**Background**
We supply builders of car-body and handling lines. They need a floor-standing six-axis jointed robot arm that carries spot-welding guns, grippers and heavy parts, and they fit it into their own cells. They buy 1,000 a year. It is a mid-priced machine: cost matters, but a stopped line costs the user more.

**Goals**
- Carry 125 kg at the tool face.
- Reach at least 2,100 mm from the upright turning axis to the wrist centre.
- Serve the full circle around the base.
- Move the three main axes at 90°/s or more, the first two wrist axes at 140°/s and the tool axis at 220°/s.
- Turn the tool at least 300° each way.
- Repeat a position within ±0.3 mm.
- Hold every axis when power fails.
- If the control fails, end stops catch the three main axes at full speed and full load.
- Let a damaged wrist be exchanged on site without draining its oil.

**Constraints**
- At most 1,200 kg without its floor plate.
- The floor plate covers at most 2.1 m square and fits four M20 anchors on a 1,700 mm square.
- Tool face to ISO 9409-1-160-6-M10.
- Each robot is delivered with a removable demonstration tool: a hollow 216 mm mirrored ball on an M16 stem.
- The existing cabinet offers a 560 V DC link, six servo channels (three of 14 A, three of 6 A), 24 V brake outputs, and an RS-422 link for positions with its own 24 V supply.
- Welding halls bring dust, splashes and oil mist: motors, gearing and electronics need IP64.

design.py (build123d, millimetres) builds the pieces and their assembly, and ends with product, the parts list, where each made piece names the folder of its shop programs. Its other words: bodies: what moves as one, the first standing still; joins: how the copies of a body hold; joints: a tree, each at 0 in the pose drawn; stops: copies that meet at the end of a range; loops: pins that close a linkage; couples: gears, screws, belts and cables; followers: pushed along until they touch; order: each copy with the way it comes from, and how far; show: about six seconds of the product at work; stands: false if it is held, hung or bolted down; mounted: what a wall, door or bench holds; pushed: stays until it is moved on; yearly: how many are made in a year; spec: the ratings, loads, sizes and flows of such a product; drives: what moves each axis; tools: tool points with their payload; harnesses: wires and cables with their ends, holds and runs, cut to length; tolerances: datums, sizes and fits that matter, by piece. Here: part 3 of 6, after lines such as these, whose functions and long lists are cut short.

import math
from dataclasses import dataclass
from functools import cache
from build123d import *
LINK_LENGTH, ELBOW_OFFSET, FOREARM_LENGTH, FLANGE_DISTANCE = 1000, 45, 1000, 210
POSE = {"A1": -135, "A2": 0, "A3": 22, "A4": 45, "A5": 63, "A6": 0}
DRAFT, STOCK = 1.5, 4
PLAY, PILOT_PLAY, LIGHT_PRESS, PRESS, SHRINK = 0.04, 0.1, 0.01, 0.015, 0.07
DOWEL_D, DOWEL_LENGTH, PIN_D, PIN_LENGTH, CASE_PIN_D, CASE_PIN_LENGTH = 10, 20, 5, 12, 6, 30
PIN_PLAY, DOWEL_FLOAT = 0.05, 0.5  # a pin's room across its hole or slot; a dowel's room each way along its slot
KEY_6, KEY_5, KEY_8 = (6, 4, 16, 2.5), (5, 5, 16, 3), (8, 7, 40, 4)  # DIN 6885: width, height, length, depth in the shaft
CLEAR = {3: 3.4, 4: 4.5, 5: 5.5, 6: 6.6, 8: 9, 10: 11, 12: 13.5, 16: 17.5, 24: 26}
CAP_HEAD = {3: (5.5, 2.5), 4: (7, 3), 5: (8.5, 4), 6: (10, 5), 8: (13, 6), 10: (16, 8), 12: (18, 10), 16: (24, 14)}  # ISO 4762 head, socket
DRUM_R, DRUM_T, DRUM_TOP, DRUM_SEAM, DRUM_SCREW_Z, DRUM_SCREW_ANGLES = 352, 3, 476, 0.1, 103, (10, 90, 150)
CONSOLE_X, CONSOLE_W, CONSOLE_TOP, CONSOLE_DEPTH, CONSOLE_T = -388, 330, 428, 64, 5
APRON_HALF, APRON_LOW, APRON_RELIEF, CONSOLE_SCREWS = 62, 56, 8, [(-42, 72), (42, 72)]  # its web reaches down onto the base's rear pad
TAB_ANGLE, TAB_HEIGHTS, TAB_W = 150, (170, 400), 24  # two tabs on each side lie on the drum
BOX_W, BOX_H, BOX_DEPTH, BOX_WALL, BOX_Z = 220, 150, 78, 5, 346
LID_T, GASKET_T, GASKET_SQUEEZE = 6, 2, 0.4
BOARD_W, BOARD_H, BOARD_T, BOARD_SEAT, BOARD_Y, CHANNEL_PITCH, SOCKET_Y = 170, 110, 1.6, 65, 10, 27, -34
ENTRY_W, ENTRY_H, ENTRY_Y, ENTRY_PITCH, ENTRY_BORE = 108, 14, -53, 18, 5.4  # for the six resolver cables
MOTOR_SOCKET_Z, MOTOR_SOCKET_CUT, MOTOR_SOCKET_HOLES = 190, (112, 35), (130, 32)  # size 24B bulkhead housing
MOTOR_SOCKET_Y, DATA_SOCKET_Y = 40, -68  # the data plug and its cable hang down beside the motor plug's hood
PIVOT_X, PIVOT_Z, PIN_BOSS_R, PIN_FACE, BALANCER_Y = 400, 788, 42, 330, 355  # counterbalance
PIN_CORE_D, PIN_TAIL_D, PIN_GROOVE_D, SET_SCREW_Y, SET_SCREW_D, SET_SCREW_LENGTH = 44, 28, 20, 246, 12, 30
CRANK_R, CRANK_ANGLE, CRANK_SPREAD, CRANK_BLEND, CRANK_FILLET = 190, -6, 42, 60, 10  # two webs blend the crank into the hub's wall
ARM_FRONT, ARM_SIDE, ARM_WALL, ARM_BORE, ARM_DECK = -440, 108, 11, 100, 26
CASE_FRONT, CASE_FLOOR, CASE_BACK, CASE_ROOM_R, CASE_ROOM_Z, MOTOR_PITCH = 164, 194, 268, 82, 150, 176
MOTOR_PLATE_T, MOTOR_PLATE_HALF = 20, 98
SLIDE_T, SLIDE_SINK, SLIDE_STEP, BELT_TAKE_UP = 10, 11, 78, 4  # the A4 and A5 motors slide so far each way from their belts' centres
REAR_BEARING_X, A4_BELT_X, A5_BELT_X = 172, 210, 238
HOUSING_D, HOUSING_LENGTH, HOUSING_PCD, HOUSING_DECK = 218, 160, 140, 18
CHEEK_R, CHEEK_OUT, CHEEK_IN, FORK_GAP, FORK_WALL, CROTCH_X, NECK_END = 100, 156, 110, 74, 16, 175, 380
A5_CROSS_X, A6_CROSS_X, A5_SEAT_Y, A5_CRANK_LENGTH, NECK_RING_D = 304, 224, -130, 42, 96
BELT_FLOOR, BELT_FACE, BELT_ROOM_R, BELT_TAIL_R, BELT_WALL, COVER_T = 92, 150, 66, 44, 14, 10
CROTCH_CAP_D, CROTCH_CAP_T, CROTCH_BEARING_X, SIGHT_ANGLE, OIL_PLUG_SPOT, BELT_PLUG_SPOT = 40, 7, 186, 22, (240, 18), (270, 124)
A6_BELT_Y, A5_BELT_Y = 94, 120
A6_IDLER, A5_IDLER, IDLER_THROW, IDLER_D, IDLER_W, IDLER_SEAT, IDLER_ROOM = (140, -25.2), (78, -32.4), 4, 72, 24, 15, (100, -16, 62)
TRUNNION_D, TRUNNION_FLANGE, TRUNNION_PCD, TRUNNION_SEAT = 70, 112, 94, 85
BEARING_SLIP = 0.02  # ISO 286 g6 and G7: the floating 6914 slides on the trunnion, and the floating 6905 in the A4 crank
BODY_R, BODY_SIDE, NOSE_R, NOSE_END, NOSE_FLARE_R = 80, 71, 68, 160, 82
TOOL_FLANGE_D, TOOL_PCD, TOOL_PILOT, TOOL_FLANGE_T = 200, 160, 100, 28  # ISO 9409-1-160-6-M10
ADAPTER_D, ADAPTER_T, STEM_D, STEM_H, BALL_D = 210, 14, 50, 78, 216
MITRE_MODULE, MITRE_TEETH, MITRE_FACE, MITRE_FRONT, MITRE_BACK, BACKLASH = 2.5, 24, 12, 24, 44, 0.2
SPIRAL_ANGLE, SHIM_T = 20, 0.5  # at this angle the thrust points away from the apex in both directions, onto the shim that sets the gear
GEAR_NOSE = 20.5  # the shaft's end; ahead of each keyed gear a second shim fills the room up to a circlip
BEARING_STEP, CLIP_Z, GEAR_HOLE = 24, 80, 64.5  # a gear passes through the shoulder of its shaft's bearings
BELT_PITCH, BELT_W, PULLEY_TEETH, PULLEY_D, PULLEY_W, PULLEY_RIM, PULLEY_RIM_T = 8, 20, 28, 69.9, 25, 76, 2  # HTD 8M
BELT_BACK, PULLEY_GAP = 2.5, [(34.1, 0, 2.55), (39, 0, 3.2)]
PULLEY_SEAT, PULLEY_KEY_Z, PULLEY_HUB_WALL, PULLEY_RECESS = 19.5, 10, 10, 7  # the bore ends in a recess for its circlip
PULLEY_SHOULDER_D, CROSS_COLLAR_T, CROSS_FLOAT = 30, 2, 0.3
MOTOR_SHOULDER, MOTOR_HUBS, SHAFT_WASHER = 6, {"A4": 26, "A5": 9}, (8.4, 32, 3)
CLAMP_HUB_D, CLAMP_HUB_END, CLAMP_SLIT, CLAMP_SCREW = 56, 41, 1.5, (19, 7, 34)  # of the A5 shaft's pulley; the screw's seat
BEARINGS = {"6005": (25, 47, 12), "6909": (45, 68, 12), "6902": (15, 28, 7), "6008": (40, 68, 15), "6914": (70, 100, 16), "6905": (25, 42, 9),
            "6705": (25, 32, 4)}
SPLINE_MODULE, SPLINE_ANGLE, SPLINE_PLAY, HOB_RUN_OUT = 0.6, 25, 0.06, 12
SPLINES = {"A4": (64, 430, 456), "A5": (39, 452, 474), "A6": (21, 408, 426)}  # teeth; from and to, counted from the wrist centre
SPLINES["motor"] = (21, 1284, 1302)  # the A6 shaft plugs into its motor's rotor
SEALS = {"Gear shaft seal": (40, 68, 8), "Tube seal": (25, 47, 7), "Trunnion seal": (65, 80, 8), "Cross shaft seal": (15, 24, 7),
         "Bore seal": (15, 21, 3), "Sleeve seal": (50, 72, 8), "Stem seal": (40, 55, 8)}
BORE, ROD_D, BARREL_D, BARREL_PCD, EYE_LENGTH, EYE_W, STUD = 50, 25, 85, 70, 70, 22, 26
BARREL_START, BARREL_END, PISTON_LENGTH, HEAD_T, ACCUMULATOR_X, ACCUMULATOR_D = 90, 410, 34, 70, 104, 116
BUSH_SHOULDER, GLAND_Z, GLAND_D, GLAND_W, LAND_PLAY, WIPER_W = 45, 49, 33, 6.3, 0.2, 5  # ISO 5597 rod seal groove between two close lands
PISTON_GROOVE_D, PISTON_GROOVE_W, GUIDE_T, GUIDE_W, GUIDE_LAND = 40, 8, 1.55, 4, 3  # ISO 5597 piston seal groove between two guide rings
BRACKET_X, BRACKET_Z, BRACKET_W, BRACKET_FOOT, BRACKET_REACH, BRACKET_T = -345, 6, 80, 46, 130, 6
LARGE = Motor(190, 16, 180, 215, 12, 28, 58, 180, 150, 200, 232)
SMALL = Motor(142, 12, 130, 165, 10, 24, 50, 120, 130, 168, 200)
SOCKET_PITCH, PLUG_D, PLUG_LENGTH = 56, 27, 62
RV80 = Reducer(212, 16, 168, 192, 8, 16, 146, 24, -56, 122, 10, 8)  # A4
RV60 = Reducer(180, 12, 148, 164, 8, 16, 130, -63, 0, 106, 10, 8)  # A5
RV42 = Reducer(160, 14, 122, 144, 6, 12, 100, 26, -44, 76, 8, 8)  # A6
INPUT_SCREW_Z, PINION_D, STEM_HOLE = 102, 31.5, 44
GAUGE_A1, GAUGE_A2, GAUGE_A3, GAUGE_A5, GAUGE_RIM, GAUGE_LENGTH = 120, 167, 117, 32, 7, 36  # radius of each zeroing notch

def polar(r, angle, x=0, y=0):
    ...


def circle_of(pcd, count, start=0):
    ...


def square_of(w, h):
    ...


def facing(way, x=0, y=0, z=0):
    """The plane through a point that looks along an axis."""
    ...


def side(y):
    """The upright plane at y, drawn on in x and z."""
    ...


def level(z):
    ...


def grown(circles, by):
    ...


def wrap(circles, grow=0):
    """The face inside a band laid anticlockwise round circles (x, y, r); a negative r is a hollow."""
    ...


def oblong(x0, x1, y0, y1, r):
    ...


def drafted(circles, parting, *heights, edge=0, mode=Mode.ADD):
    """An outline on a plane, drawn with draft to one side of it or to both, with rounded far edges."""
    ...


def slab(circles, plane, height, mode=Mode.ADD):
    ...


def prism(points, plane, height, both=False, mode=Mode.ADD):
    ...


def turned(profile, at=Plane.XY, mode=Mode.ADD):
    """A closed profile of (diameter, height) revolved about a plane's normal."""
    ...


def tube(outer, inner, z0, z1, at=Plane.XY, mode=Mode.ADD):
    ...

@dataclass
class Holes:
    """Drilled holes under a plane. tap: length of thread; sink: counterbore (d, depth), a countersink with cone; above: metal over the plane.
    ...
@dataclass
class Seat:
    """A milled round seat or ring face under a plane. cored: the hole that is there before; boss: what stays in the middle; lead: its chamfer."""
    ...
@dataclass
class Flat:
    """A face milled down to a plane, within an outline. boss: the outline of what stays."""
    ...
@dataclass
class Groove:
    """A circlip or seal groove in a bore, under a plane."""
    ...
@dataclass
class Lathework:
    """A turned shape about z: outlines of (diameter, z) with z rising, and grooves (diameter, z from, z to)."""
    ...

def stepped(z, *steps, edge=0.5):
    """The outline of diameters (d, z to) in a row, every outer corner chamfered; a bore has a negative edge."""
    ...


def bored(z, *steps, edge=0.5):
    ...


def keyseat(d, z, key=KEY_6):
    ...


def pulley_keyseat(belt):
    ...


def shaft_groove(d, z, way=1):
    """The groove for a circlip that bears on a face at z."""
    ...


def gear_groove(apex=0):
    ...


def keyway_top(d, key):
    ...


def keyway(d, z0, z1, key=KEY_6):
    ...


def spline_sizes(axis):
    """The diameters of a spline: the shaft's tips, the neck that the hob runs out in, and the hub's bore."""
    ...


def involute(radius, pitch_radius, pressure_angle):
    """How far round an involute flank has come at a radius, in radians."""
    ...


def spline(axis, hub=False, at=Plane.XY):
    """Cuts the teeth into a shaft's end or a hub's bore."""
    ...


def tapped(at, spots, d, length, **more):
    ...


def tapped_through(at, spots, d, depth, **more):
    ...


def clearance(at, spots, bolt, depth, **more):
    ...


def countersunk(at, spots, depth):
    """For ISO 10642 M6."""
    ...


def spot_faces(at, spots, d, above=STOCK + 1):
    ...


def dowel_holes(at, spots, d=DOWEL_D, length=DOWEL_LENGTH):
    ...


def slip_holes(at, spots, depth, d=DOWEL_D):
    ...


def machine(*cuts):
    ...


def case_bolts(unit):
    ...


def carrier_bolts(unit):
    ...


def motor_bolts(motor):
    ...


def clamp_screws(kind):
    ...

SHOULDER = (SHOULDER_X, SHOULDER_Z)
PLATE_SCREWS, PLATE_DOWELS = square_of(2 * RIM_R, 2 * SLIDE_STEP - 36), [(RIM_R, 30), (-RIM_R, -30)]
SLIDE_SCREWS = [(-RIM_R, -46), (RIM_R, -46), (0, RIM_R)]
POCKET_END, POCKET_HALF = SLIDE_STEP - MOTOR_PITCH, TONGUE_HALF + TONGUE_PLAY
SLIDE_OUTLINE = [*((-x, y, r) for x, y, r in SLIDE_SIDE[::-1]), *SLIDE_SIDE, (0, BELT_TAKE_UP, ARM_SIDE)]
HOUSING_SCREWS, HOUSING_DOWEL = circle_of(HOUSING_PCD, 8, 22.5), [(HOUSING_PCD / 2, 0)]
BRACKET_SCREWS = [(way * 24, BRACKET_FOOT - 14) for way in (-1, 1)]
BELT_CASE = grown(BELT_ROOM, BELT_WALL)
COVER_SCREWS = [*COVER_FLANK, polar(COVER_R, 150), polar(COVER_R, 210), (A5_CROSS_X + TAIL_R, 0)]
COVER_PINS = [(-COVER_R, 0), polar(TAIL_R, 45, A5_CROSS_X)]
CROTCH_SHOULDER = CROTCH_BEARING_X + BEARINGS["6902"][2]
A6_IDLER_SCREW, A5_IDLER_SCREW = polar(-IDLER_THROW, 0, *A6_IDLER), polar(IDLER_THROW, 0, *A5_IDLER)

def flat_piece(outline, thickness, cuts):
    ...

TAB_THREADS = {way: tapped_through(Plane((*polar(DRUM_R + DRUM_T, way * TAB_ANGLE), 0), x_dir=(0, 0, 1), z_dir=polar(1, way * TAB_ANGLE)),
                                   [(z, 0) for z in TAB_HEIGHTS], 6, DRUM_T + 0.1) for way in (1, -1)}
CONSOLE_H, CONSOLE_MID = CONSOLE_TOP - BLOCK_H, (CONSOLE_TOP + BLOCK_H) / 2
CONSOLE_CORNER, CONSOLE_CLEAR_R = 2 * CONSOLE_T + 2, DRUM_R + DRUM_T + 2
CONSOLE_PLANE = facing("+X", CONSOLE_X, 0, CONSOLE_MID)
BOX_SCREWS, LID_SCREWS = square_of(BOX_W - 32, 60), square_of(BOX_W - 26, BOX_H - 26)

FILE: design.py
CHANNELS, ENTRIES = ([(k - 2.5) * pitch for k in range(6)] for pitch in (CHANNEL_PITCH, -ENTRY_PITCH))
ENTRY = [(way * (ENTRY_W - ENTRY_H) / 2, ENTRY_Y, ENTRY_H / 2) for way in (-1, 1)]
CONSOLE_WINDOWS = [[(x, y + BOX_Z - CONSOLE_MID, r + 4) for x, y, r in ENTRY],
                   [(x + MOTOR_SOCKET_Y, y + MOTOR_SOCKET_Z - CONSOLE_MID, 2) for x, y in square_of(*(size - 4 for size in MOTOR_SOCKET_CUT))]]
CONSOLE_CUTS = {
    "box threads": tapped_through(facing("-Z", 0, BOX_Z - CONSOLE_MID), BOX_SCREWS, 5, CONSOLE_T),
    "socket threads": tapped_through(facing("-Z", MOTOR_SOCKET_Y, MOTOR_SOCKET_Z - CONSOLE_MID), square_of(*MOTOR_SOCKET_HOLES), 4, CONSOLE_T),
    "foot holes": clearance(facing("-Z"), [(y, CONSOLE_MID - z) for y, z in CONSOLE_SCREWS], 8, CONSOLE_T),
    **{f"tab holes {k + 1}": clearance(Plane(CONSOLE_PLANE.location.inverse() * holes.at.offset(CONSOLE_T).location), holes.spots, 6, CONSOLE_T)
       for k, holes in enumerate(TAB_THREADS.values())},
}
APRON, APRON_NOTCH = oblong(-APRON_HALF, APRON_HALF, APRON_LOW - CONSOLE_MID, 2 * CONSOLE_CORNER - CONSOLE_H / 2, 8), APRON_HALF + APRON_RELIEF
# the angle of a tab's bend, and the depth at which it starts
TAB_BEND = TAB_ANGLE - 90
TAB_ROOT = -CONSOLE_X - (DRUM_R + DRUM_T + 2 * CONSOLE_T - polar(CONSOLE_W / 2 + CONSOLE_T, TAB_BEND)[0]) / math.sin(math.radians(TAB_BEND))


def channel(plane, width, depth, t, length):
    """A bent channel with an inside radius of one thickness, open toward the plane's y."""
    shell = wrap(oblong(-width / 2, width / 2, 0, 2 * depth, 2 * t)) - wrap(oblong(t - width / 2, width / 2 - t, t, 3 * depth, t))
    extrude(plane * (shell - wrap(oblong(-width, width, depth, 4 * depth, 1))), length / 2, both=True)


def make_console():
    with BuildPart() as console:
        with BuildSketch(*(side(z - CONSOLE_MID) for z in TAB_HEIGHTS)):
            with BuildLine():
                root = Line(((CONSOLE_W - CONSOLE_T) / 2, CONSOLE_DEPTH / 2), ((CONSOLE_W - CONSOLE_T) / 2, TAB_ROOT))
                arc = JernArc(root @ 1, root % 1, 1.5 * CONSOLE_T, -TAB_BEND)
                PolarLine(arc @ 1, TAB_W, direction=arc % 1)
            trace(line_width=CONSOLE_T)
        extrude(amount=TAB_W / 2, both=True)
        mirror(about=Plane.YZ)
        with BuildPart():
            channel(Plane.YZ, CONSOLE_H, CONSOLE_DEPTH, CONSOLE_T, CONSOLE_W - 2 * CONSOLE_CORNER)
            with Locations((0, 0, -CONSOLE_X)):
                Cylinder(CONSOLE_CLEAR_R, CONSOLE_H + 2, rotation=(90, 0, 0), mode=Mode.SUBTRACT)
            prism(square_of(2 * APRON_NOTCH, 2 * CONSOLE_DEPTH), side(CONSOLE_CORNER - CONSOLE_H / 2), CONSOLE_CORNER + 1, mode=Mode.SUBTRACT)
            slab(APRON, Plane.XY, CONSOLE_T)
        channel(Plane.XZ, CONSOLE_W, CONSOLE_DEPTH, CONSOLE_T, CONSOLE_H - 2 * CONSOLE_CORNER)
        for window in CONSOLE_WINDOWS:
            slab(window, Plane.XY, CONSOLE_T, Mode.SUBTRACT)
        machine(*CONSOLE_CUTS.values())
    return console.part


BRACKET_CLAMP = Plane((0, 0, BRACKET_REACH - 20), x_dir=(0, 0, -1), z_dir=(0, -1, 0))
BRACKET_CUTS = {"foot holes": clearance(level(BRACKET_T), BRACKET_SCREWS, 6, BRACKET_T),
                "clamp threads": tapped_through(BRACKET_CLAMP, clamp_screws("Conduit"), 6, BRACKET_T)}


def make_conduit_bracket():
    with BuildPart() as bracket:
        with BuildSketch(Plane.YZ) as angle:
            Rectangle(BRACKET_FOOT, BRACKET_REACH, align=Align.MIN)
            fillet(angle.vertices().sort_by_distance((0, 0))[0], 2 * BRACKET_T)
            with Locations((BRACKET_T, BRACKET_T)):
                RectangleRounded(2 * BRACKET_REACH, 2 * BRACKET_REACH, BRACKET_T, align=Align.MIN, mode=Mode.SUBTRACT)
        extrude(amount=BRACKET_W / 2, both=True)
        machine(*BRACKET_CUTS.values())
    return bracket.part


# ================================================================ resolver box: its rim on z = 0, its floor below, on the console
BOARD_SCREWS = square_of(BOARD_W - 12, BOARD_H - 12)
BOARD_POSTS = [(x, y + BOARD_Y) for x, y in BOARD_SCREWS]
DATA_LEAD_X = CHANNELS[0] + CHANNEL_PITCH / 2
DATA_SOCKET = facing("-Y", -DATA_SOCKET_Y, -BOX_H / 2 + 3, -30)
BOX_OUTLINE = oblong(-BOX_W / 2, BOX_W / 2, -BOX_H / 2, BOX_H / 2, 12)
BOX_CUTS = {
    "rim": Flat(Plane.XY, grown(BOX_OUTLINE, 3), STOCK),
    "back": Flat(facing("-Z", z=-BOX_DEPTH), grown(BOX_OUTLINE, 3), STOCK),
    "entry window": Flat(facing("-Z", z=BOX_WALL - BOX_DEPTH + 1), [(x, -y, r) for x, y, r in ENTRY], BOX_WALL + 1),
    "board seats": spot_faces(level(-BOARD_SEAT), BOARD_POSTS, 11, 3),
    "screw seats": spot_faces(level(BOX_WALL - BOX_DEPTH - 1.6), BOX_SCREWS, 11, 3),
    "screw holes": clearance(facing("-Z", z=-BOX_DEPTH), BOX_SCREWS, 5, BOX_WALL),
    "lid threads": tapped(Plane.XY, LID_SCREWS, 6, 14),
    "socket thread": tapped_through(DATA_SOCKET, [(0, 0)], 20, 9, fine=1.5, sink=(32, 0), above=4),
}
BOARD_THREADS = tapped(level(-BOARD_SEAT), BOARD_POSTS, 3, 8, jig=True)
LID_HOLES = countersunk(level(LID_T), LID_SCREWS, LID_T)


def box_room():
    """The inside of the box at its rim, between four corner posts."""
    with BuildSketch() as room:
        with Locations((0, 2)):
            Rectangle(BOX_W - 2 * BOX_WALL, BOX_H - 2 * BOX_WALL - 4)
        with Locations(*square_of(BOX_W - 4, BOX_H - 4)):
            Rectangle(38, 38, mode=Mode.SUBTRACT)
        fillet(room.vertices(), 5)
    return room.face()


@cache
def resolver_box_outside():
    with BuildPart() as box:
        drafted(BOX_OUTLINE, level(3), -BOX_DEPTH - 6, edge=2.5)
    return box.part


@cache
def resolver_box_cores():
    with BuildPart() as core:
        for height in (BOX_WALL - BOX_DEPTH - 3, 40):
            extrude(level(3) * box_room(), height, taper=DRAFT)
        fillet(core.faces().sort_by(Axis.Z)[0].edges(), 2)
        for spot in BOARD_POSTS:
            drafted([(*spot, 5)], level(BOX_WALL - BOX_DEPTH - 1), BOX_DEPTH - BOX_WALL - BOARD_SEAT + 3, mode=Mode.SUBTRACT)
    return [core.part]


def make_resolver_box():
    with BuildPart() as box:
        add(resolver_box_outside())
        add(resolver_box_cores(), mode=Mode.SUBTRACT)
        machine(*BOX_CUTS.values(), BOARD_THREADS)
    return box.part


def make_box_lid():
    return flat_piece(BOX_OUTLINE, LID_T, {"screw holes": LID_HOLES})


def make_lid_gasket():
    with BuildPart() as gasket:
        with BuildSketch():
            add(wrap(BOX_OUTLINE))
            add(box_room(), mode=Mode.SUBTRACT)
            with Locations(*LID_SCREWS):
                Circle(CLEAR[6] / 2, mode=Mode.SUBTRACT)
        extrude(amount=GASKET_T)
    return gasket.part


def make_resolver_board():
    with BuildPart() as board:
        with BuildSketch():
            Rectangle(BOARD_W, BOARD_H)
            with Locations(*BOARD_SCREWS):
                Circle(1.6, mode=Mode.SUBTRACT)
        extrude(amount=BOARD_T)
    return board.part


# ================================================================ wrist drive behind the elbow
def lathe_piece(shape, cuts=None):
    with BuildPart() as piece:
        shape.build()
        machine(*(cuts or {}).values())
    return piece.part


SLIDE_OPENINGS = [[(0, 0, SMALL.spigot / 2 + 0.25)], *([(x, y + way * BELT_TAKE_UP, CLEAR[8] / 2) for way in (-1, 1)] for x, y in SLIDE_SCREWS)]
SLIDE_THREADS = tapped_through(level(SLIDE_T), motor_bolts(SMALL), 10, SLIDE_T)
# the plate goes on when both belts are set, and laps over the ends of the slides
MOTOR_PLATE_OUTLINE = oblong(-ARM_SIDE, ARM_SIDE, -MOTOR_PLATE_HALF, MOTOR_PLATE_HALF, 6)
A6_MOTOR_X = CASE_BACK + MOTOR_PLATE_T
MOTOR_PLATE_CUTS = {
    "motor pilot": Seat(level(MOTOR_PLATE_T), SMALL.spigot, MOTOR_PLATE_T + 0.5, cored=SMALL.spigot - 4, lead=0.8),
    "tongue pocket": Flat(facing("-Z", z=SLIDE_SINK), oblong(-POCKET_HALF, POCKET_HALF, SLIDE_STEP, MOTOR_PLATE_HALF + 14, 6.5), SLIDE_SINK),
    "motor threads": tapped_through(level(MOTOR_PLATE_T), motor_bolts(SMALL), 10, MOTOR_PLATE_T),
    "screw holes": clearance(level(MOTOR_PLATE_T), PLATE_SCREWS, 8, MOTOR_PLATE_T),
    "dowel holes": slip_holes(level(MOTOR_PLATE_T), PLATE_DOWELS, MOTOR_PLATE_T),
}


def make_motor_slide():
    with BuildPart() as slide:
        slab(SLIDE_OUTLINE, Plane.XY, SLIDE_T)
        for opening in SLIDE_OPENINGS:
            slab(opening, Plane.XY, SLIDE_T, Mode.SUBTRACT)
        machine(SLIDE_THREADS)
    return slide.part


def make_motor_plate():
    return flat_piece(MOTOR_PLATE_OUTLINE, MOTOR_PLATE_T, MOTOR_PLATE_CUTS)


# the three shafts in the forearm, and the two pinion shafts of the wrist: z counts from the wrist centre toward the elbow
A4_SEAT_X = FOREARM_LENGTH + ARM_FRONT - HOUSING_LENGTH
A4_SHAFT_START, A4_SHAFT_END = SPLINES["A4"][1], FOREARM_LENGTH + A4_BELT_X + PULLEY_W
A5_SHAFT_START, A5_SHAFT_END = SPLINES["A5"][1], FOREARM_LENGTH + A5_BELT_X + CLAMP_HUB_END
A6_SHAFT_START, A6_SHAFT_END = SPLINES["A6"][2] + 0.5, SPLINES["motor"][2]
A5_NOSE, A6_NOSE, SLEEVE_END, SLEEVE_PIN_Z = A5_CROSS_X + MITRE_FRONT - 18, CROTCH_BEARING_X + 0.5, A6_SHAFT_START + 20, A6_SHAFT_START + 10
GEAR_KEY_Z, GEAR_PIN_Z, A5_SHAFT_BORE, BUSH_LENGTH = (MITRE_FRONT + MITRE_BACK) / 2, 38.5, 16.4, 15
# Each long shaft is carried at both ends without the wrist: A4 by two ball bearings, A5 in A4 by a ball and a needle bearing, A6 in A5 by two bushes.
A4_FRONT_BEARING, A4_REAR_BEARING = A4_SEAT_X + HOUSING_LENGTH - HOUSING_DECK + 1, FOREARM_LENGTH + REAR_BEARING_X
# The rear bearing locates the A4 shaft: its outer ring lies between a shoulder and a circlip, its inner ring between a shoulder and the pulley's hub.
# That hub is keyed and pressed on ahead of the needle bearing, where the wall is 5 thick; over the needles the shaft is eased.
A4_HUB = A4_BELT_X - REAR_BEARING_X - BEARINGS["6008"][2]
# The A5 shaft is located in the A4 shaft by a spiral ring ahead of its ball bearing, and a thrust washer ahead of its pulley.
A5_NECK_END, THRUST_WASHER, END_FLOAT = SPLINES["A5"][2] + HOB_RUN_OUT, (25.2, 40), 0.1
A5_FRONT_BEARING, NEEDLE_W, RACEWAY_D = A5_NECK_END + 5, 20, 24.995  # 25 h5
A4_TUBE_D = 45  # the shoulder that a 6008 bearing asks for
BUSHES = (A5_SHAFT_START + 1, A5_SHAFT_END - 190)
# A needle bearing in the nose of the A5 pinion shaft takes the A6 pinion's load.
NEEDLE_SEAT, NOSE_FLOOR, BELL_D, BELL_Z = 21, A5_NOSE + 15.5, 30, 399


def run_out(axis, way=1):
    """The groove behind a spline's teeth, in which the hob runs out."""
    z = SPLINES[axis][2 if way > 0 else 1]
    return spline_sizes(axis)[1], *sorted((z, z + way * HOB_RUN_OUT))


def drill_point(d, z, bore, way):
    """Where the cone of a 140 degree drill that ends at z meets a smaller bore."""
    return bore, z + way * (d - bore) / 2 * math.tan(math.radians(20))


A4_SHAFT = Lathework(stepped(A4_SHAFT_START, (spline_sizes("A4")[0], A4_FRONT_BEARING - 6), (40 + PRESS, A4_FRONT_BEARING + 15),
                             (A4_TUBE_D, A4_REAR_BEARING), (40 + PRESS, A4_SHAFT_END - PULLEY_W), (40 - PLAY / 2, A4_SHAFT_END), edge=0.3),
                     bored(A4_SHAFT_START, (32, A5_FRONT_BEARING + 4), (30, A4_SHAFT_END - NEEDLE_W), (32, A4_SHAFT_END)),
                     [run_out("A4"), shaft_groove(40, A4_FRONT_BEARING, -1), shaft_groove(40, A4_SHAFT_END - PULLEY_W + PULLEY_SEAT)])
A4_SHAFT_CUTS = {"pulley keyseat": keyseat(40, A4_SHAFT_END - PULLEY_W - A4_HUB / 2)}
STEADY_DRILLS, FRONT_DRILL = [(17.75, BUSHES[1] - 2), (18.5, BUSHES[1] + BUSH_LENGTH + 3)], (17.75, BUSHES[0] + BUSH_LENGTH + 2)
A5_SHAFT = Lathework(stepped(A5_SHAFT_START, (spline_sizes("A5")[0], A5_NECK_END), (25 + LIGHT_PRESS, A5_FRONT_BEARING + 6),
                             (RACEWAY_D, A5_SHAFT_END)),
                     [(18.8, A5_SHAFT_START), (18, A5_SHAFT_START + 0.4), (18, FRONT_DRILL[1] - 2), (17.75, FRONT_DRILL[1] - 2), FRONT_DRILL,
                      drill_point(*FRONT_DRILL, A5_SHAFT_BORE, 1), drill_point(*STEADY_DRILLS[0], A5_SHAFT_BORE, -1),
                      STEADY_DRILLS[0], (17.75, BUSHES[1]), (18, BUSHES[1]), drill_point(*STEADY_DRILLS[1], 18, -1), STEADY_DRILLS[1],
                      (18.5, A5_SHAFT_END - 0.4), (19.3, A5_SHAFT_END)], [run_out("A5"), shaft_groove(25, A5_FRONT_BEARING, -1)])
A6_SHAFT = Lathework(stepped(A6_SHAFT_START, (15, SPLINES["motor"][1] - HOB_RUN_OUT), (spline_sizes("motor")[0], A6_SHAFT_END), edge=0.4),
                     grooves=[run_out("motor", -1)])
A6_SHAFT_CUTS = {"pin hole": Holes(facing("+X", 7.5, 0, SLEEVE_PIN_Z), [(0, 0)], 4, 15, through=True)}
SPLINE_SLEEVE = Lathework(stepped(SPLINES["A6"][1], (21, SLEEVE_END)),
                          bored(SPLINES["A6"][1], (spline_sizes("A6")[2], SPLINES["A6"][2]), (15, SLEEVE_END)))
SPLINE_SLEEVE_CUTS = {"pin hole": Holes(facing("+X", 10.5, 0, SLEEVE_PIN_Z), [(0, 0)], 4, 21, through=True)}
BELL_DRILL = (spline_sizes("A5")[2], SPLINES["A6"][1] - 3)
A5_PINION_SHAFT = Lathework(stepped(A5_NOSE, (25 + PRESS, BELL_Z), (BELL_D, SPLINES["A5"][2])),
                            [*bored(A5_NOSE, (NEEDLE_SEAT, NOSE_FLOOR), (A5_SHAFT_BORE, BELL_Z), edge=0.4)[:-2],
                             drill_point(*BELL_DRILL, A5_SHAFT_BORE, -1), BELL_DRILL, *bored(BELL_Z, (BELL_DRILL[0], SPLINES["A5"][2]), edge=1)[2:]],
                            grooves=[gear_groove(A5_CROSS_X)], inner_grooves=[(BELL_DRILL[0] + 3, A5_SHAFT_START - 6, A5_SHAFT_START)])
A5_PINION_SHAFT_CUTS = {"gear keyseat": keyseat(25, A5_CROSS_X + GEAR_KEY_Z)}
A6_PINION_SHAFT = Lathework(stepped(A6_NOSE, (15, SPLINES["A6"][1] - HOB_RUN_OUT), (spline_sizes("A6")[0], SPLINES["A6"][2]), edge=0.4),
                            grooves=[run_out("A6", -1)])
A6_PINION_SHAFT_CUTS = {"pin hole": Holes(facing("+X", 8, 0, A6_CROSS_X + GEAR_PIN_Z), [(0, 0)], 5, 16, through=True),
                        "end thread": tapped(facing("-Z", z=A6_NOSE), [(0, 0)], 6, 14, jig=True)}
# The spacer is faced to suit, and sets the A6 pinion's mounting distance from the bearing in the crotch.
PINION_FRONT = A6_CROSS_X + MITRE_FRONT
PINION_SPACER = Lathework(stepped(CROTCH_SHOULDER, (19, PINION_FRONT), edge=0.3), bored(CROTCH_SHOULDER, (15.2, PINION_FRONT), edge=0.3))


def splined_piece(shape, axis, hub=False, cuts=None):
    with BuildPart() as piece:
        shape.build()
        spline(axis, hub)
        machine(*(cuts or {}).values())
    return piece.part


def make_a4_shaft():
    return splined_piece(A4_SHAFT, "A4", False, A4_SHAFT_CUTS)


def make_a5_shaft():
    return splined_piece(A5_SHAFT, "A5")


def make_a6_shaft():
    return splined_piece(A6_SHAFT, "motor", False, A6_SHAFT_CUTS)


def make_spline_sleeve():
    return splined_piece(SPLINE_SLEEVE, "A6", True, SPLINE_SLEEVE_CUTS)


def make_a5_pinion_shaft():
    return splined_piece(A5_PINION_SHAFT, "A5", True, A5_PINION_SHAFT_CUTS)


def make_a6_pinion_shaft():
    return splined_piece(A6_PINION_SHAFT, "A6", False, A6_PINION_SHAFT_CUTS)


def make_pinion_spacer():
    return lathe_piece(PINION_SPACER)


# ================================================================ wrist
WRIST_HOUSING = Lathework(stepped(-6, (ARM_BORE - PLAY, 0), (HOUSING_D, HOUSING_LENGTH), edge=1),
                          bored(-6, (BEARINGS["6008"][1], HOUSING_DECK), (RV80.spigot, HOUSING_LENGTH), edge=1),
                          grooves=[(HOUSING_D - 2, z - 1, z + 1) for z in (25, HOUSING_LENGTH - 25)])
WRIST_HOUSING_CUTS = {
    "case threads": tapped(level(HOUSING_LENGTH), case_bolts(RV80), 8, 23, jig=True),
    "screw holes": clearance(facing("-Z"), HOUSING_SCREWS, 12, HOUSING_DECK),
    "dowel hole": slip_holes(facing("-Z"), HOUSING_DOWEL, HOUSING_DECK),
}
A4_GAUGE = tapped_through(facing("+X", HOUSING_D / 2, 0, HOUSING_LENGTH + RV80.back + GAUGE_RIM), [(0, 0)], 12, 27, above=1)


def make_wrist_housing():
    return lathe_piece(WRIST_HOUSING, {**WRIST_HOUSING_CUTS, "gauge thread": A4_GAUGE})


def gear_shaft(belt, circlip=True):
    """Seats for a mitre gear, two bearings, a seal, and a pulley or crank; z counts from the gear's apex."""
    neck = [(PULLEY_SHOULDER_D, belt if circlip else belt - 2)] * (belt > A6_BELT_Y)
    return Lathework(stepped(GEAR_NOSE, (25 + PRESS, MITRE_BACK), (45 + PRESS, MITRE_BACK + 12), (50, MITRE_BACK + BEARING_STEP),
                             (45 + PRESS, CLIP_Z + 1), (SEALS["Gear shaft seal"][0], A6_BELT_Y), *neck, (25 + PRESS, belt + PULLEY_W)),
                     grooves=[gear_groove()] + [shaft_groove(25, belt + PULLEY_SEAT)] * circlip)


def idler_post(belt):
    """z counts from the floor of the belt room."""
    seat = belt - BELT_FLOOR + (PULLEY_W - IDLER_SEAT) / 2
    top = seat + IDLER_SEAT
    return Lathework(stepped(0, (30, seat), (25 + PRESS, top))), {"screw hole": clearance(level(top), [(IDLER_THROW, 0)], 8, top),
                                                                  "spanner hole": Holes(level(top), [(-7.5, 0)], 4, 6, jig=True)}


LONG_GEAR_SHAFT, SHORT_GEAR_SHAFT, INPUT_SHAFT = gear_shaft(A5_BELT_Y), gear_shaft(A6_BELT_Y), gear_shaft(A5_BELT_Y, circlip=False)
GEAR_SHAFT_CUTS = {"gear keyseat": keyseat(25, GEAR_KEY_Z)}
LONG_SHAFT_CUTS, SHORT_SHAFT_CUTS = ({**GEAR_SHAFT_CUTS, **pulley_keyseat(belt)} for belt in (A5_BELT_Y, A6_BELT_Y))
INPUT_SHAFT_CUTS = {**GEAR_SHAFT_CUTS, "crank keyseat": keyseat(25, A5_BELT_Y + PULLEY_W / 2)}
# A bearing and a seal pass over the hollow shaft's pulley seat, so that pulley lies between two circlips
HOLLOW_END = A6_BELT_Y + PULLEY_W - CROSS_COLLAR_T
HOLLOW_SHAFT = Lathework(stepped(GEAR_NOSE, (25 + PRESS, MITRE_BACK + 12), (30, MITRE_BACK + BEARING_STEP), (25 + PRESS, HOLLOW_END)),
                         bored(GEAR_NOSE, (16.5, HOLLOW_END - 3.5), (21, HOLLOW_END)),
                         [gear_groove(), shaft_groove(25, A6_BELT_Y, -1), shaft_groove(25, A6_BELT_Y + PULLEY_SEAT)])
# The cross shaft lies endwise between the bearing in the belt cover and a circlip on the A5 reducer's crank
CROSS_COLLAR, CROSS_CLIP = A5_BELT_Y - CROSS_COLLAR_T, A5_SEAT_Y + A5_CRANK_LENGTH + CROSS_FLOAT
CROSS_SHAFT = Lathework(stepped(A5_SEAT_Y + 2, (15 + PRESS, CROSS_COLLAR), (PULLEY_SHOULDER_D, A5_BELT_Y), (25 + PRESS, A5_BELT_Y + PULLEY_W),
                                (18, BELT_FACE), (15 + LIGHT_PRESS, BELT_FACE + 7)),
                        grooves=[shaft_groove(15, CROSS_CLIP), shaft_groove(25, A5_BELT_Y + PULLEY_SEAT)])
CROSS_SHAFT_CUTS = {"reducer keyseat": keyseat(15, A5_SEAT_Y + 16, KEY_5), **pulley_keyseat(A5_BELT_Y)}
NECK_RING_END, NECK_SEAL_Z = NECK_END - 4 - A5_CROSS_X, MITRE_BACK + 18
NECK_RING = Lathework(stepped(MITRE_BACK - 5, (58, MITRE_BACK), (NECK_RING_D - PLAY, NECK_RING_END)),
                      bored(MITRE_BACK - 5, (47, MITRE_BACK + 12), (41, NECK_RING_END - 8), (47, NECK_RING_END)),
                      grooves=[(NECK_RING_D - 4.8, NECK_SEAL_Z - 2, NECK_SEAL_Z + 2)], inner_grooves=[(49.5, MITRE_BACK - 1.85, MITRE_BACK)])
TRUNNION = Lathework(stepped(MITRE_BACK - 3, (SEALS["Trunnion seal"][0], BODY_SIDE - 16.5), (TRUNNION_D - BEARING_SLIP, FORK_GAP),
                             (TRUNNION_D + 2 - PLAY, TRUNNION_SEAT), (TRUNNION_FLANGE, BELT_FLOOR)),
                     bored(MITRE_BACK - 3, (41, MITRE_BACK), (47, BELT_FLOOR)), inner_grooves=[(49.5, CLIP_Z, CLIP_Z + 1.85)])
TRUNNION_CUTS = {"screw holes": countersunk(level(BELT_FLOOR), circle_of(TRUNNION_PCD, 6, 30), BELT_FLOOR - TRUNNION_SEAT)}


def make_long_gear_shaft():
    return lathe_piece(LONG_GEAR_SHAFT, LONG_SHAFT_CUTS)


def make_short_gear_shaft():
    return lathe_piece(SHORT_GEAR_SHAFT, SHORT_SHAFT_CUTS)


def make_input_shaft():
    return lathe_piece(INPUT_SHAFT, INPUT_SHAFT_CUTS)


def make_hollow_shaft():
    return lathe_piece(HOLLOW_SHAFT, SHORT_SHAFT_CUTS)


def make_long_idler_post():
    return lathe_piece(*idler_post(A5_BELT_Y))


def make_short_idler_post():
    return lathe_piece(*idler_post(A6_BELT_Y))


def make_cross_shaft():
    return lathe_piece(CROSS_SHAFT, CROSS_SHAFT_CUTS)


def make_neck_ring():
    return lathe_piece(NECK_RING)


def make_trunnion():
    return lathe_piece(TRUNNION, TRUNNION_CUTS)


BELT_COVER_CUTS = {
    "bearing seat": Seat(facing("-Z"), 28, 7, lead=0.5),
    "inner ring relief": Seat(facing("-Z", z=7), 24, 0.7),
    # the A5 belt is set through this hole, when the cover already carries the cross shaft
    "idler hole": Seat(facing("+Z", *A5_IDLER_SCREW, COVER_T), CROTCH_CAP_D, COVER_T + 0.5, cored=CROTCH_CAP_D - 4, lead=0.5),
    "pin holes": Holes(facing("-Z"), [(x, -y) for x, y in COVER_PINS], PIN_D + PIN_PLAY, COVER_T, through=True, ream=True),
    "screw holes": clearance(level(COVER_T), COVER_SCREWS, 5, COVER_T, sink=(10, 5.5)),
}
ROUND_COVER_RIM, ROUND_COVER_T = 6, CHEEK_OUT + A5_SEAT_Y - RV60.flange_t
ROUND_COVER = Lathework(stepped(-1.5, (RV60.carrier + 0.2, 0), (RV60.flange, ROUND_COVER_RIM), (RV60.pcd - 18, ROUND_COVER_T)))
ROUND_COVER_CUTS = {"screw holes": clearance(level(ROUND_COVER_RIM), case_bolts(RV60), 8, ROUND_COVER_RIM),
                    "pin hole": slip_holes(level(ROUND_COVER_RIM), [(RV60.pcd / 2, 0)], ROUND_COVER_RIM, CASE_PIN_D),
                    "gauge thread": tapped_through(level(ROUND_COVER_T), [(GAUGE_A5, 0)], 12, ROUND_COVER_T + 1.5)}
TOOL_SCREWS, TOOL_DOWEL = circle_of(TOOL_PCD, 6, 30), [(TOOL_PCD / 2, 0)]
TOOL_FLANGE = Lathework(stepped(-TOOL_FLANGE_T, (TOOL_FLANGE_D, 0), edge=1),
                        bored(-TOOL_FLANGE_T, (RV42.carrier, 4 - TOOL_FLANGE_T), (50, -8), (TOOL_PILOT, 0), edge=0.8))
TOOL_FLANGE_CUTS = {
    "carrier screw holes": clearance(level(-8), carrier_bolts(RV42), 8, TOOL_FLANGE_T - 12, sink=(15, 8)),
    "carrier dowel hole": slip_holes(level(-8), [(RV42.out_pcd / 2, 0)], TOOL_FLANGE_T - 12),
    "tool threads": tapped(Plane.XY, TOOL_SCREWS, 10, 19),
    "tool dowel": dowel_holes(Plane.XY, TOOL_DOWEL),
}


def make_belt_cover():
    return flat_piece(BELT_CASE, COVER_T, BELT_COVER_CUTS)


def make_round_cover():
    return lathe_piece(ROUND_COVER, ROUND_COVER_CUTS)


def make_tool_flange():
    return lathe_piece(TOOL_FLANGE, TOOL_FLANGE_CUTS)


ADAPTER = Lathework(stepped(-6, (TOOL_PILOT - PLAY, 0), (ADAPTER_D, ADAPTER_T), edge=1))
ADAPTER_CUTS = {"screw holes": clearance(level(ADAPTER_T), TOOL_SCREWS, 10, ADAPTER_T),
                "dowel hole": slip_holes(level(ADAPTER_T), TOOL_DOWEL, ADAPTER_T),
                "stem thread": tapped_through(level(ADAPTER_T), [(0, 0)], 16, ADAPTER_T + 6)}


def make_adapter():
    return lathe_piece(ADAPTER, ADAPTER_CUTS)


# ================================================================ counterbalance
CRANK_PIN = polar(CRANK_R, CRANK_ANGLE + POSE["A2"], *SHOULDER)
BALANCER_LENGTH = math.dist((PIVOT_X, PIVOT_Z), CRANK_PIN)
ROD_LENGTH, HEAD_GALLERY, HEAD_HALF = 400, 22, ACCUMULATOR_X + 22

BARREL_SCREWS = circle_of(BARREL_PCD, 6, 30)
BARREL = Lathework(stepped(BARREL_START, (BARREL_D - PLAY, BARREL_END)), bored(BARREL_START, (BORE, BARREL_END), edge=1))
BARREL_CUTS = {"head threads": tapped(level(BARREL_END), BARREL_SCREWS, 8, 18, jig=True),
               "cap threads": tapped(facing("-Z", z=BARREL_START), BARREL_SCREWS, 8, 18, jig=True)}
BARREL_CAP = Lathework(stepped(EYE_LENGTH - STUD, (20, EYE_LENGTH), (BARREL_D, BARREL_START), (BORE - PLAY, BARREL_START + 8), edge=1),
                       grooves=[(17.6, EYE_LENGTH - 3, EYE_LENGTH)])
BARREL_CAP_CUTS = {"screw holes": clearance(level(BARREL_START), BARREL_SCREWS, 8, BARREL_START - EYE_LENGTH),
                   "vent": Holes(level(BARREL_START + 8), [(20, 0)], 5, 21, jig=True),
                   "breather port": Holes(facing("+X", BARREL_D / 2, 0, (BARREL_START + EYE_LENGTH) / 2), [(0, 0)], 10, 26, tap=10, fine=1, above=1,
                                          jig=True)}
PISTON = Lathework(stepped(-PISTON_LENGTH, (BORE - 0.5, 0), edge=1),
                   [(20.6, -PISTON_LENGTH), (20, 0.3 - PISTON_LENGTH), (20, -4), (20.8, -3.3), (20.8, -0.6), (21.4, 0)],
                   grooves=[(PISTON_GROOVE_D, -(PISTON_LENGTH + PISTON_GROOVE_W) / 2, (PISTON_GROOVE_W - PISTON_LENGTH) / 2),
                            *((BORE - 2 * GUIDE_T, z, z + GUIDE_W) for z in (GUIDE_LAND - PISTON_LENGTH, -GUIDE_LAND - GUIDE_W))])
PISTON_ROD = Lathework(stepped(-PISTON_LENGTH, (20, 0), (ROD_D, ROD_LENGTH), (20, ROD_LENGTH + STUD), edge=1),
                       grooves=[(17.6, -3, 0), (17.6, ROD_LENGTH, ROD_LENGTH + 3)])
PIN_COLLAR = BALANCER_Y - EYE_W / 2 - PIN_FACE
PIN_GROOVE = (PIN_GROOVE_D, *(SET_SCREW_Y - PIN_FACE + way * (SET_SCREW_D + 1) / 2 for way in (-1, 1)))
BALANCER_PIN = Lathework(stepped(PIN_GROOVE[1] - 5.5, (PIN_TAIL_D, -58), (40 + SHRINK, 0), (48, PIN_COLLAR - 4), (36, PIN_COLLAR),
                                 (30 - 0.02, PIN_COLLAR + EYE_W - 0.5), edge=1), grooves=[PIN_GROOVE])
BALANCER_PIN_CUTS = {"end thread": tapped(level(PIN_COLLAR + EYE_W - 0.5), [(0, 0)], 12, 25)}
HEAD_OUTLINE = oblong(-HEAD_HALF, HEAD_HALF, -47, 47, 24)
CYLINDER_HEAD_CUTS = {
    "barrel pilot": Seat(facing("-Z"), BARREL_D, 4, lead=0.5),
    "O-ring recess": Seat(facing("-Z", z=4), 58, 1.6),
    "oil chamber": Seat(facing("-Z", z=5.6), 35, BUSH_SHOULDER - BUSH_LENGTH - 5.6),
    "bush seat": Seat(facing("-Z", z=BUSH_SHOULDER - BUSH_LENGTH), 28, BUSH_LENGTH, lead=0.5),
    "seal lands": Seat(facing("-Z", z=BUSH_SHOULDER), ROD_D + LAND_PLAY, HEAD_T - BUSH_SHOULDER - 8),
    "accumulator ports": Holes(facing("-Z"), [(-ACCUMULATOR_X, 0), (ACCUMULATOR_X, 0)], 18, HEAD_GALLERY + 4, tap=15, fine=1.5),
    "bellows seat": Seat(level(HEAD_T), 48, 4),
    "wiper seat": Seat(level(HEAD_T - 4), GLAND_D, WIPER_W, lead=0.5),
    "rod seal groove": Groove(level(GLAND_Z + GLAND_W), GLAND_D, GLAND_W, ROD_D),
    "screw holes": clearance(level(HEAD_T), BARREL_SCREWS, 8, HEAD_T - 4, sink=(15, 11)),
}
HEAD_PORTS = [Holes(facing(way, x, 0, HEAD_GALLERY), [(0, 0)], 12, HEAD_HALF - 14, tap=15, fine=1.5, jig=True)
              for way, x in (("+X", HEAD_HALF), ("-X", -HEAD_HALF))]


def make_barrel():
    return lathe_piece(BARREL, BARREL_CUTS)


def make_barrel_cap():
    return lathe_piece(BARREL_CAP, BARREL_CAP_CUTS)


def make_piston():
    return lathe_piece(PISTON)


def make_piston_rod():
    return lathe_piece(PISTON_ROD)


def make_balancer_pin():
    return lathe_piece(BALANCER_PIN, BALANCER_PIN_CUTS)


def make_cylinder_head():
    return flat_piece(HEAD_OUTLINE, HEAD_T, {**CYLINDER_HEAD_CUTS, **dict(enumerate(HEAD_PORTS))})


# ================================================================ bought drives
def sockets(motor):
    """The mouths of a motor's power and resolver sockets: straight on the large one, angled forward on the small one."""
    if motor is LARGE:
        return [facing("+X", motor.body / 2 + 16, way * SOCKET_PITCH / 2, 26 - motor.length) for way in (1, -1)]
    return [facing("+Z", motor.body / 2 + 26, way * SOCKET_PITCH / 2, 50 - motor.length) for way in (1, -1)]


def motor_rooms(motor):
    """Diameter, from and to of the rotor, the brake and the resolver."""
    return [(0.54 * motor.body, 8 - motor.stator, -26), (0.72 * motor.body, 2 - motor.brake, -motor.stator - 8),
            (52, 6 - motor.length, -motor.brake - 6)]


def screw_heads(at, spots, d):
    """The heads of a bought unit's own screws."""
    head, key = CAP_HEAD[d]
    outline = wrap([(0, 0, head / 2)]) - Face(Wire.make_polygon(circle_of(key / math.cos(math.radians(30)), 6)))
    extrude([at * Pos(x, y) * outline.face() for x, y in spots], d, dir=at.z_dir)


def motor_case(motor):
    half = motor.body / 2
    with BuildPart() as case:
        with BuildSketch(level(-motor.flange_t)):
            Rectangle(motor.square, motor.square)
            Circle(motor.pcd / 2 + motor.bolt + 2, mode=Mode.INTERSECT)
            with Locations(*motor_bolts(motor)):
                Circle(math.ceil(CLEAR[motor.bolt]) / 2, mode=Mode.SUBTRACT)
        extrude(amount=motor.flange_t)
        with BuildSketch(level(-motor.stator)) as stator:
            Rectangle(motor.body, motor.body)
            chamfer(stator.vertices(), round(motor.body - (motor.pcd / 2 - motor.bolt) * math.sqrt(2)))
            fillet(stator.vertices(), 8)
        extrude(amount=motor.stator - motor.flange_t)
        # the brake housing and the end cover, fluted for four tie screws
        with BuildSketch(level(-motor.length)) as end:
            RegularPolygon(half - 5, 8, major_radius=False, rotation=22.5)
            with PolarLocations(half - 3, 4, 45):
                Circle(motor.body / 10, mode=Mode.SUBTRACT)
        extrude(end.sketch, motor.length - motor.stator)
        with BuildSketch(level(-motor.brake + 14)):
            Circle(motor.body)
            add(Face(end.wire().offset_2d(-1)).moved(Pos(0, 0, -end.wire().center().Z)), mode=Mode.SUBTRACT)
        extrude(amount=2, mode=Mode.SUBTRACT)
        screw_heads(facing("-Z", z=-motor.stator), circle_of(motor.body - 12, 4, 45), 6)
        screw_heads(facing("-Z", z=2 - motor.length), circle_of(motor.body - 30, 4), 5)
        Lathework(stepped(-motor.length - 8, (30, -motor.length + 2), edge=1.5)).build()
        Lathework(stepped(-2, (motor.spigot - PILOT_PLAY, 4))).build()
        slab(oblong(20, half + 2, -SOCKET_PITCH / 2 - 18, SOCKET_PITCH / 2 + 18, 6), level(4 - motor.length), 40)
        for mouth in sockets(motor):
            tube(23, 17, -15, 0, mouth)
            if motor is SMALL:
                slab(oblong(-28, 14, -14, 14, 10), mouth.offset(-42), 28)
        tube(motor.shaft + 2.1, 0, 4 - motor.length, 5, mode=Mode.SUBTRACT)
        for k, (d, z0, z1) in enumerate(motor_rooms(motor)):
            tube(d + 2 * (k == 0), 0, z0 - (k == 0), z1 + (k == 0), mode=Mode.SUBTRACT)
    return case.part


def rotor_thread(motor):
    return tapped(level(motor.shaft_length), [(0, 0)], 8, 19)


def rotor_steps(motor):
    d, z0, z1 = motor_rooms(motor)[0]
    return 5 - motor.length, (motor.shaft + 2, z0), (d, z1), (motor.shaft + 2, MOTOR_SHOULDER)


def motor_rotor(motor):
    with BuildPart() as rotor:
        Lathework(stepped(*rotor_steps(motor), (motor.shaft + PRESS, motor.shaft_length))).build()
        key = keyseat(motor.shaft, motor.shaft_length - 22, KEY_8)
        slab(key.outline, key.at, KEY_8[1])
        machine(rotor_thread(motor))
    return rotor.part


def make_splined_rotor():  # the A6 motor's shaft ends in a splined socket
    with BuildPart() as rotor:
        Lathework(stepped(*rotor_steps(SMALL))).build()
        spline("motor", True, facing("-Z", z=FOREARM_LENGTH + A6_MOTOR_X + 0.5))
        turned([(0, MOTOR_SHOULDER - 2), (12, MOTOR_SHOULDER - 2), (16, MOTOR_SHOULDER), (0, MOTOR_SHOULDER)], mode=Mode.SUBTRACT)
    return rotor.part


def motor_insert(motor, room):  # the brake or the resolver
    d, z0, z1 = motor_rooms(motor)[room]
    return lathe_piece(Lathework(stepped(z0, (d, z1)), bored(z0, (motor.shaft + 3, z1)), grooves=[(d - 12, z0 + 5, z0 + 9)]))


def notch(at):
    """The vee that a gauge cartridge finds."""
    turned([(0, -2), (6, 1), (0, 1)], at, Mode.SUBTRACT)


def carrier_threads(unit):
    return tapped(level(unit.out), carrier_bolts(unit), unit.out_bolt, 2 * unit.out_bolt - 1)


def case_dowel(unit):
    return dowel_holes(facing("-Z"), [(unit.pcd / 2, 0)])


def carrier_dowel(unit):
    return dowel_holes(level(unit.out), [(unit.out_pcd / 2, 0)])


def main_case(unit, gauge=0):
    with BuildPart() as case:
        outside = stepped(unit.back + 2, (unit.spigot - 20, -20), (unit.spigot - PILOT_PLAY, 0), (unit.flange, unit.flange_t),
                          (unit.spigot - 2, unit.out - 12), edge=1)
        Lathework(outside, bored(unit.back + 2, (unit.carrier + PLAY, unit.out - 12)), grooves=[(unit.spigot - 6.4, -12.4, -7.6)]).build()
        machine(clearance(level(unit.flange_t), case_bolts(unit), unit.bolt, unit.flange_t), case_dowel(unit))
        if gauge:
            notch(facing("+Z", 0, -gauge, unit.out - 12))
    return case.part


def main_carrier(unit, gauge=0):
    with BuildPart() as carrier:
        Lathework(stepped(unit.back, (unit.carrier - PILOT_PLAY, unit.out), edge=1),
                  bored(unit.back, (60, unit.back + 30), (34, unit.out), edge=1)).build()
        tube(128, 118.4, unit.out - 3.2, unit.out, mode=Mode.SUBTRACT)
        machine(carrier_threads(unit), carrier_dowel(unit))
        if gauge:
            notch(facing("-Z", 0, gauge, unit.back))
    return carrier.part


def input_gear(length, track_end):
    """A main reducer's 12-tooth pinion of module 2.25 on a sleeve; z counts from the motor's flange. The motor's shaft is a push fit in it (H7/k6)
    and bottoms on the bore's floor, which takes the screw's 25 kN at 50 MPa. A cone of 15 degrees leads the seal's lip onto its track."""
    sleeve, track = SEALS["Sleeve seal"][0], SEALS["Stem seal"][0]
    stem = [(track, 70), (track, track_end), (PINION_D, track_end + 16)] if track_end else [(PINION_D, 70)]
    with BuildPart() as gear:
        Lathework([(sleeve - 2, 7), (sleeve, 8), (sleeve, 62), (sleeve - 4, 70), *stem, (PINION_D, length - 1), (PINION_D - 2, length)],
                  bored(7, (LARGE.shaft + PLAY / 2, LARGE.shaft_length), (CLEAR[8], INPUT_SCREW_Z), (14.5, length), edge=0.3)).build()
        keyway(LARGE.shaft, 0, LARGE.shaft_length, KEY_8)
        with BuildSketch(level(length)):
            with PolarLocations(0, 12):
                Polygon((10.7, -1), (13.4, -1.8), (15.8, -3.4), (15.8, 3.4), (13.4, 1.8), (10.7, 1), align=None)
        extrude(amount=-22, mode=Mode.SUBTRACT)
    return gear.part


# the wrist reducers' input cranks: outside, bore, from, to, key
WRIST_INPUTS = {RV80: (60, spline_sizes("A4")[2], RV80.back, 20, None), RV60: (36, 15, -A5_CRANK_LENGTH, 0, KEY_5),
                RV42: (44, 25, RV42.back + 2, -8, KEY_6)}
CRANK_COLLAR = (72, -24, -8)
FLANGE_DOWEL = carrier_dowel(RV42)


def wrist_case(unit):
    start = unit.out + 8 if unit is RV60 else unit.back + 2 * GAUGE_RIM + 1
    tail = [(unit.spigot - 10, -12)] * (unit is RV42)
    shape = Lathework(stepped(start, *tail, (unit.spigot - PILOT_PLAY, 0), (unit.flange, unit.flange_t)),
                      bored(start, (unit.carrier + PLAY, 2), (unit.carrier + 0.3, unit.flange_t)))
    cuts = {"screw holes": clearance(level(unit.flange_t), case_bolts(unit), unit.bolt, unit.flange_t)}
    if unit is RV60:  # the pin between fork and round cover passes it freely
        cuts["pin hole"] = clearance(level(unit.flange_t), [(unit.pcd / 2, 0)], CASE_PIN_D, unit.flange_t)
    return lathe_piece(shape, cuts)


def wrist_carrier(unit):
    z0, z1 = sorted((unit.back, unit.out))
    with BuildPart() as carrier:
        Lathework(stepped(z0, (unit.carrier - PILOT_PLAY, z1), edge=0.8)).build()
        tube(WRIST_INPUTS[unit][0] + 0.1, 0, z0, -7 if unit is RV42 else z1, mode=Mode.SUBTRACT)
        if unit is RV80:
            tube(CRANK_COLLAR[0] + 1, 0, CRANK_COLLAR[1] - PLAY, CRANK_COLLAR[2] + PLAY, mode=Mode.SUBTRACT)
        machine(carrier_threads(unit) if unit is RV42 else clearance(level(z1), carrier_bolts(unit), unit.out_bolt, z1 - z0),
                slip_holes(facing("+Z" if unit.out == z1 else "-Z", z=unit.out), [(unit.out_pcd / 2, 0)], 12) if unit is not RV42 else FLANGE_DOWEL)
        notch(facing("+Z", GAUGE_A5) if unit is RV60 else facing("+X", unit.carrier / 2, 0, unit.back + GAUGE_RIM))
    return carrier.part


def wrist_input(unit):
    d, bore, z0, z1, key = WRIST_INPUTS[unit]
    with BuildPart() as crank:
        Lathework(stepped(z0, (d, z1)), bored(z0, (bore, z1))).build()
        keyway(bore, z0, z1, key)
    return crank.part


def make_a4_crank():  # splined for the A4 shaft, with a seat for the A5 pinion shaft's second bearing
    d, bore, z0, z1, _ = WRIST_INPUTS[RV80]
    with BuildPart() as crank:
        Lathework(stepped(z0, (d, CRANK_COLLAR[1]), (CRANK_COLLAR[0], CRANK_COLLAR[2]), (d, z1)),
                  bored(z0, (bore, A4_SEAT_X - A4_SHAFT_START), (BEARINGS["6905"][1] + BEARING_SLIP, z1), edge=1)).build()
        spline("A4", True, facing("-Z", z=A4_SEAT_X))
    return crank.part


def mitre_gear(bore, hand):
    """A spiral mitre gear with its apex at the origin and the middle of a tooth gap toward +x; hand is 1 for right, -1 for left."""
    m, r, back = MITRE_MODULE, MITRE_MODULE * MITRE_TEETH / 2, MITRE_BACK - SHIM_T
    cone = r * math.sqrt(2)
    toe, lift = 1 - MITRE_FACE / cone, m / math.sqrt(2)

    def flank(height, way):
        angle = (math.pi * m + BACKLASH) / 4 / cone + involute(cone + height, cone, 20) - involute(cone, cone, 20)
        up = ((cone + height) * math.cos(angle) - cone) / math.sqrt(2)
        return Vector(r + up, way * (cone + height) * math.sin(angle), r - up)

    def gap(size):
        """The section of a tooth gap at a share of the cone's length, on a logarithmic spiral."""
        turn = hand * math.sqrt(2) * math.tan(math.radians(SPIRAL_ANGLE)) * math.log(2 * size / (1 + toe))
        corners = [flank(h * m * way, way) * size for way in (1, -1) for h in (-1.25, -0.6, 0, 0.6, 1.25)]
        return Wire.make_polygon(corners).rotate(Axis.Z, math.degrees(turn))

    with BuildPart() as gear:
        tip = (2 * (r + lift), r - lift)
        turned([(bore, MITRE_FRONT), (4 * r * toe - 2 * MITRE_FRONT, MITRE_FRONT), (tip[0] * toe, tip[1] * toe), tip, (2 * r - 10, r + 5),
                (36, r + 5), (36, back - 1.5), (31, back - 1.5), (31, back), (bore + 1, back), (bore, back - 0.5)])
        with PolarLocations(0, MITRE_TEETH):
            add(Solid.make_loft([gap(size) for size in (0.64, 0.79, 0.94, 1.1)]), mode=Mode.SUBTRACT)
        if bore == 25:
            keyway(bore, MITRE_FRONT, MITRE_BACK)
        else:
            tube(5, 0, -20, 20, facing("+X", z=GEAR_PIN_Z), Mode.SUBTRACT)
    return gear.part


def toothed_belt(centres, idler=None):  # its teeth in the bends are left out
    wheels = [(0, 0, PULLEY_D / 2), *([(*idler, -IDLER_D / 2 - BELT_BACK)] if idler else []), (centres, 0, PULLEY_D / 2)]
    with BuildPart() as belt:
        with BuildSketch(level((PULLEY_W - BELT_W) / 2)):
            add(wrap(wheels, BELT_BACK))
            add(wrap(wheels), mode=Mode.SUBTRACT)
            for strand in wrap(wheels, -0.8).edges().filter_by(GeomType.LINE):
                with Locations(Plane(strand @ 0.5, x_dir=strand % 0.5)):
                    with GridLocations(BELT_PITCH, 0, max(1, int((strand.length - 28) / BELT_PITCH)), 1):
                        Circle(2.45)
        extrude(amount=BELT_W)
    return belt.part


def toothed_rim(rim_first):
    """The teeth of a pulley on z = 0, with a rim at one end."""
    teeth_w = PULLEY_W - PULLEY_RIM_T
    steps = [(PULLEY_RIM, PULLEY_RIM_T), (PULLEY_D, PULLEY_W)] if rim_first else [(PULLEY_D, teeth_w), (PULLEY_RIM, PULLEY_W)]
    Lathework(stepped(0, *steps)).build()
    with BuildSketch(level(PULLEY_RIM_T * rim_first)) as gaps:
        with PolarLocations(0, PULLEY_TEETH):
            add(wrap(PULLEY_GAP))
    extrude(gaps.sketch, teeth_w, mode=Mode.SUBTRACT)


def pulley(bore, key, rim_first, hub=0, end=PULLEY_SEAT):
    """A steel pulley with a keyway. A hub lies below z = 0; the bore ends in a recess of the +z face, or in a second hub."""
    collar, recess = bore + 2 * PULLEY_HUB_WALL, bore + 2 * PULLEY_RECESS
    with BuildPart() as wheel:
        toothed_rim(rim_first)
        if hub:
            Lathework(stepped(-hub, (round(2 * keyway_top(bore, key)) + 4, 4 - hub), (collar, 1))).build()
        if end > PULLEY_W:
            Lathework(stepped(PULLEY_W - 1, (collar, end))).build()
        else:
            tube(recess, 0, end, PULLEY_W, mode=Mode.SUBTRACT)
        turned([(0, -hub), *bored(-hub, (bore, end)), (0, end)], mode=Mode.SUBTRACT)
        keyway(bore, -hub, end, key)
    return wheel.part


CLAMP_SEAT = facing("+Y", *CLAMP_SCREW)
CLAMP_THREAD = tapped_through(CLAMP_SEAT.offset(-CLAMP_SCREW[1] - CLAMP_SLIT / 2), [(0, 0)], 6, CLAMP_HUB_D / 2 - 4)


def make_clamp_pulley():  # the A5 shaft's wall is too thin for a key: a screw draws the slit hub shut
    with BuildPart() as wheel:
        toothed_rim(True)
        Lathework(stepped(PULLEY_W - 1, (CLAMP_HUB_D, CLAMP_HUB_END))).build()
        turned([(0, 0), *bored(0, (25, CLAMP_HUB_END)), (0, CLAMP_HUB_END)], mode=Mode.SUBTRACT)
        with Locations(level(PULLEY_W)):
            for width, height in ((CLAMP_HUB_D + 2, CLAMP_SLIT), (CLAMP_SLIT, CLAMP_HUB_END)):
                Box(CLAMP_HUB_D, width, height, align=(Align.MIN, Align.CENTER, Align.MIN), mode=Mode.SUBTRACT)
        machine(clearance(CLAMP_SEAT, [(0, 0)], 6, CLAMP_SCREW[1], sink=(11, 0), above=CLAMP_HUB_D / 2), CLAMP_THREAD)
    return wheel.part


# ================================================================ standard parts
def ring(bore, outside, width):
    with BuildPart() as piece:
        tube(outside, bore, 0, width)
    return piece.part


def bearing_ring(name, outer):
    bore, outside, width = BEARINGS[name]
    race = bore + 0.32 * (outside - bore)
    return ring(race + 0.1, outside + LIGHT_PRESS, width) if outer else ring(bore, race, width)


def floating_ring(name, outer):
    """Of a bearing with one sliding seat."""
    bore, outside, width = BEARINGS[name]
    balls, play = bore + 0.8 * (outside - bore), PLAY * outer
    with BuildPart() as part:
        add(bearing_ring(name, outer))
        tube(balls + outer, bore + 2, width / 4 - play, 3 * width / 4 + play, mode=Mode.SUBTRACT if outer else Mode.ADD)
    return part.part
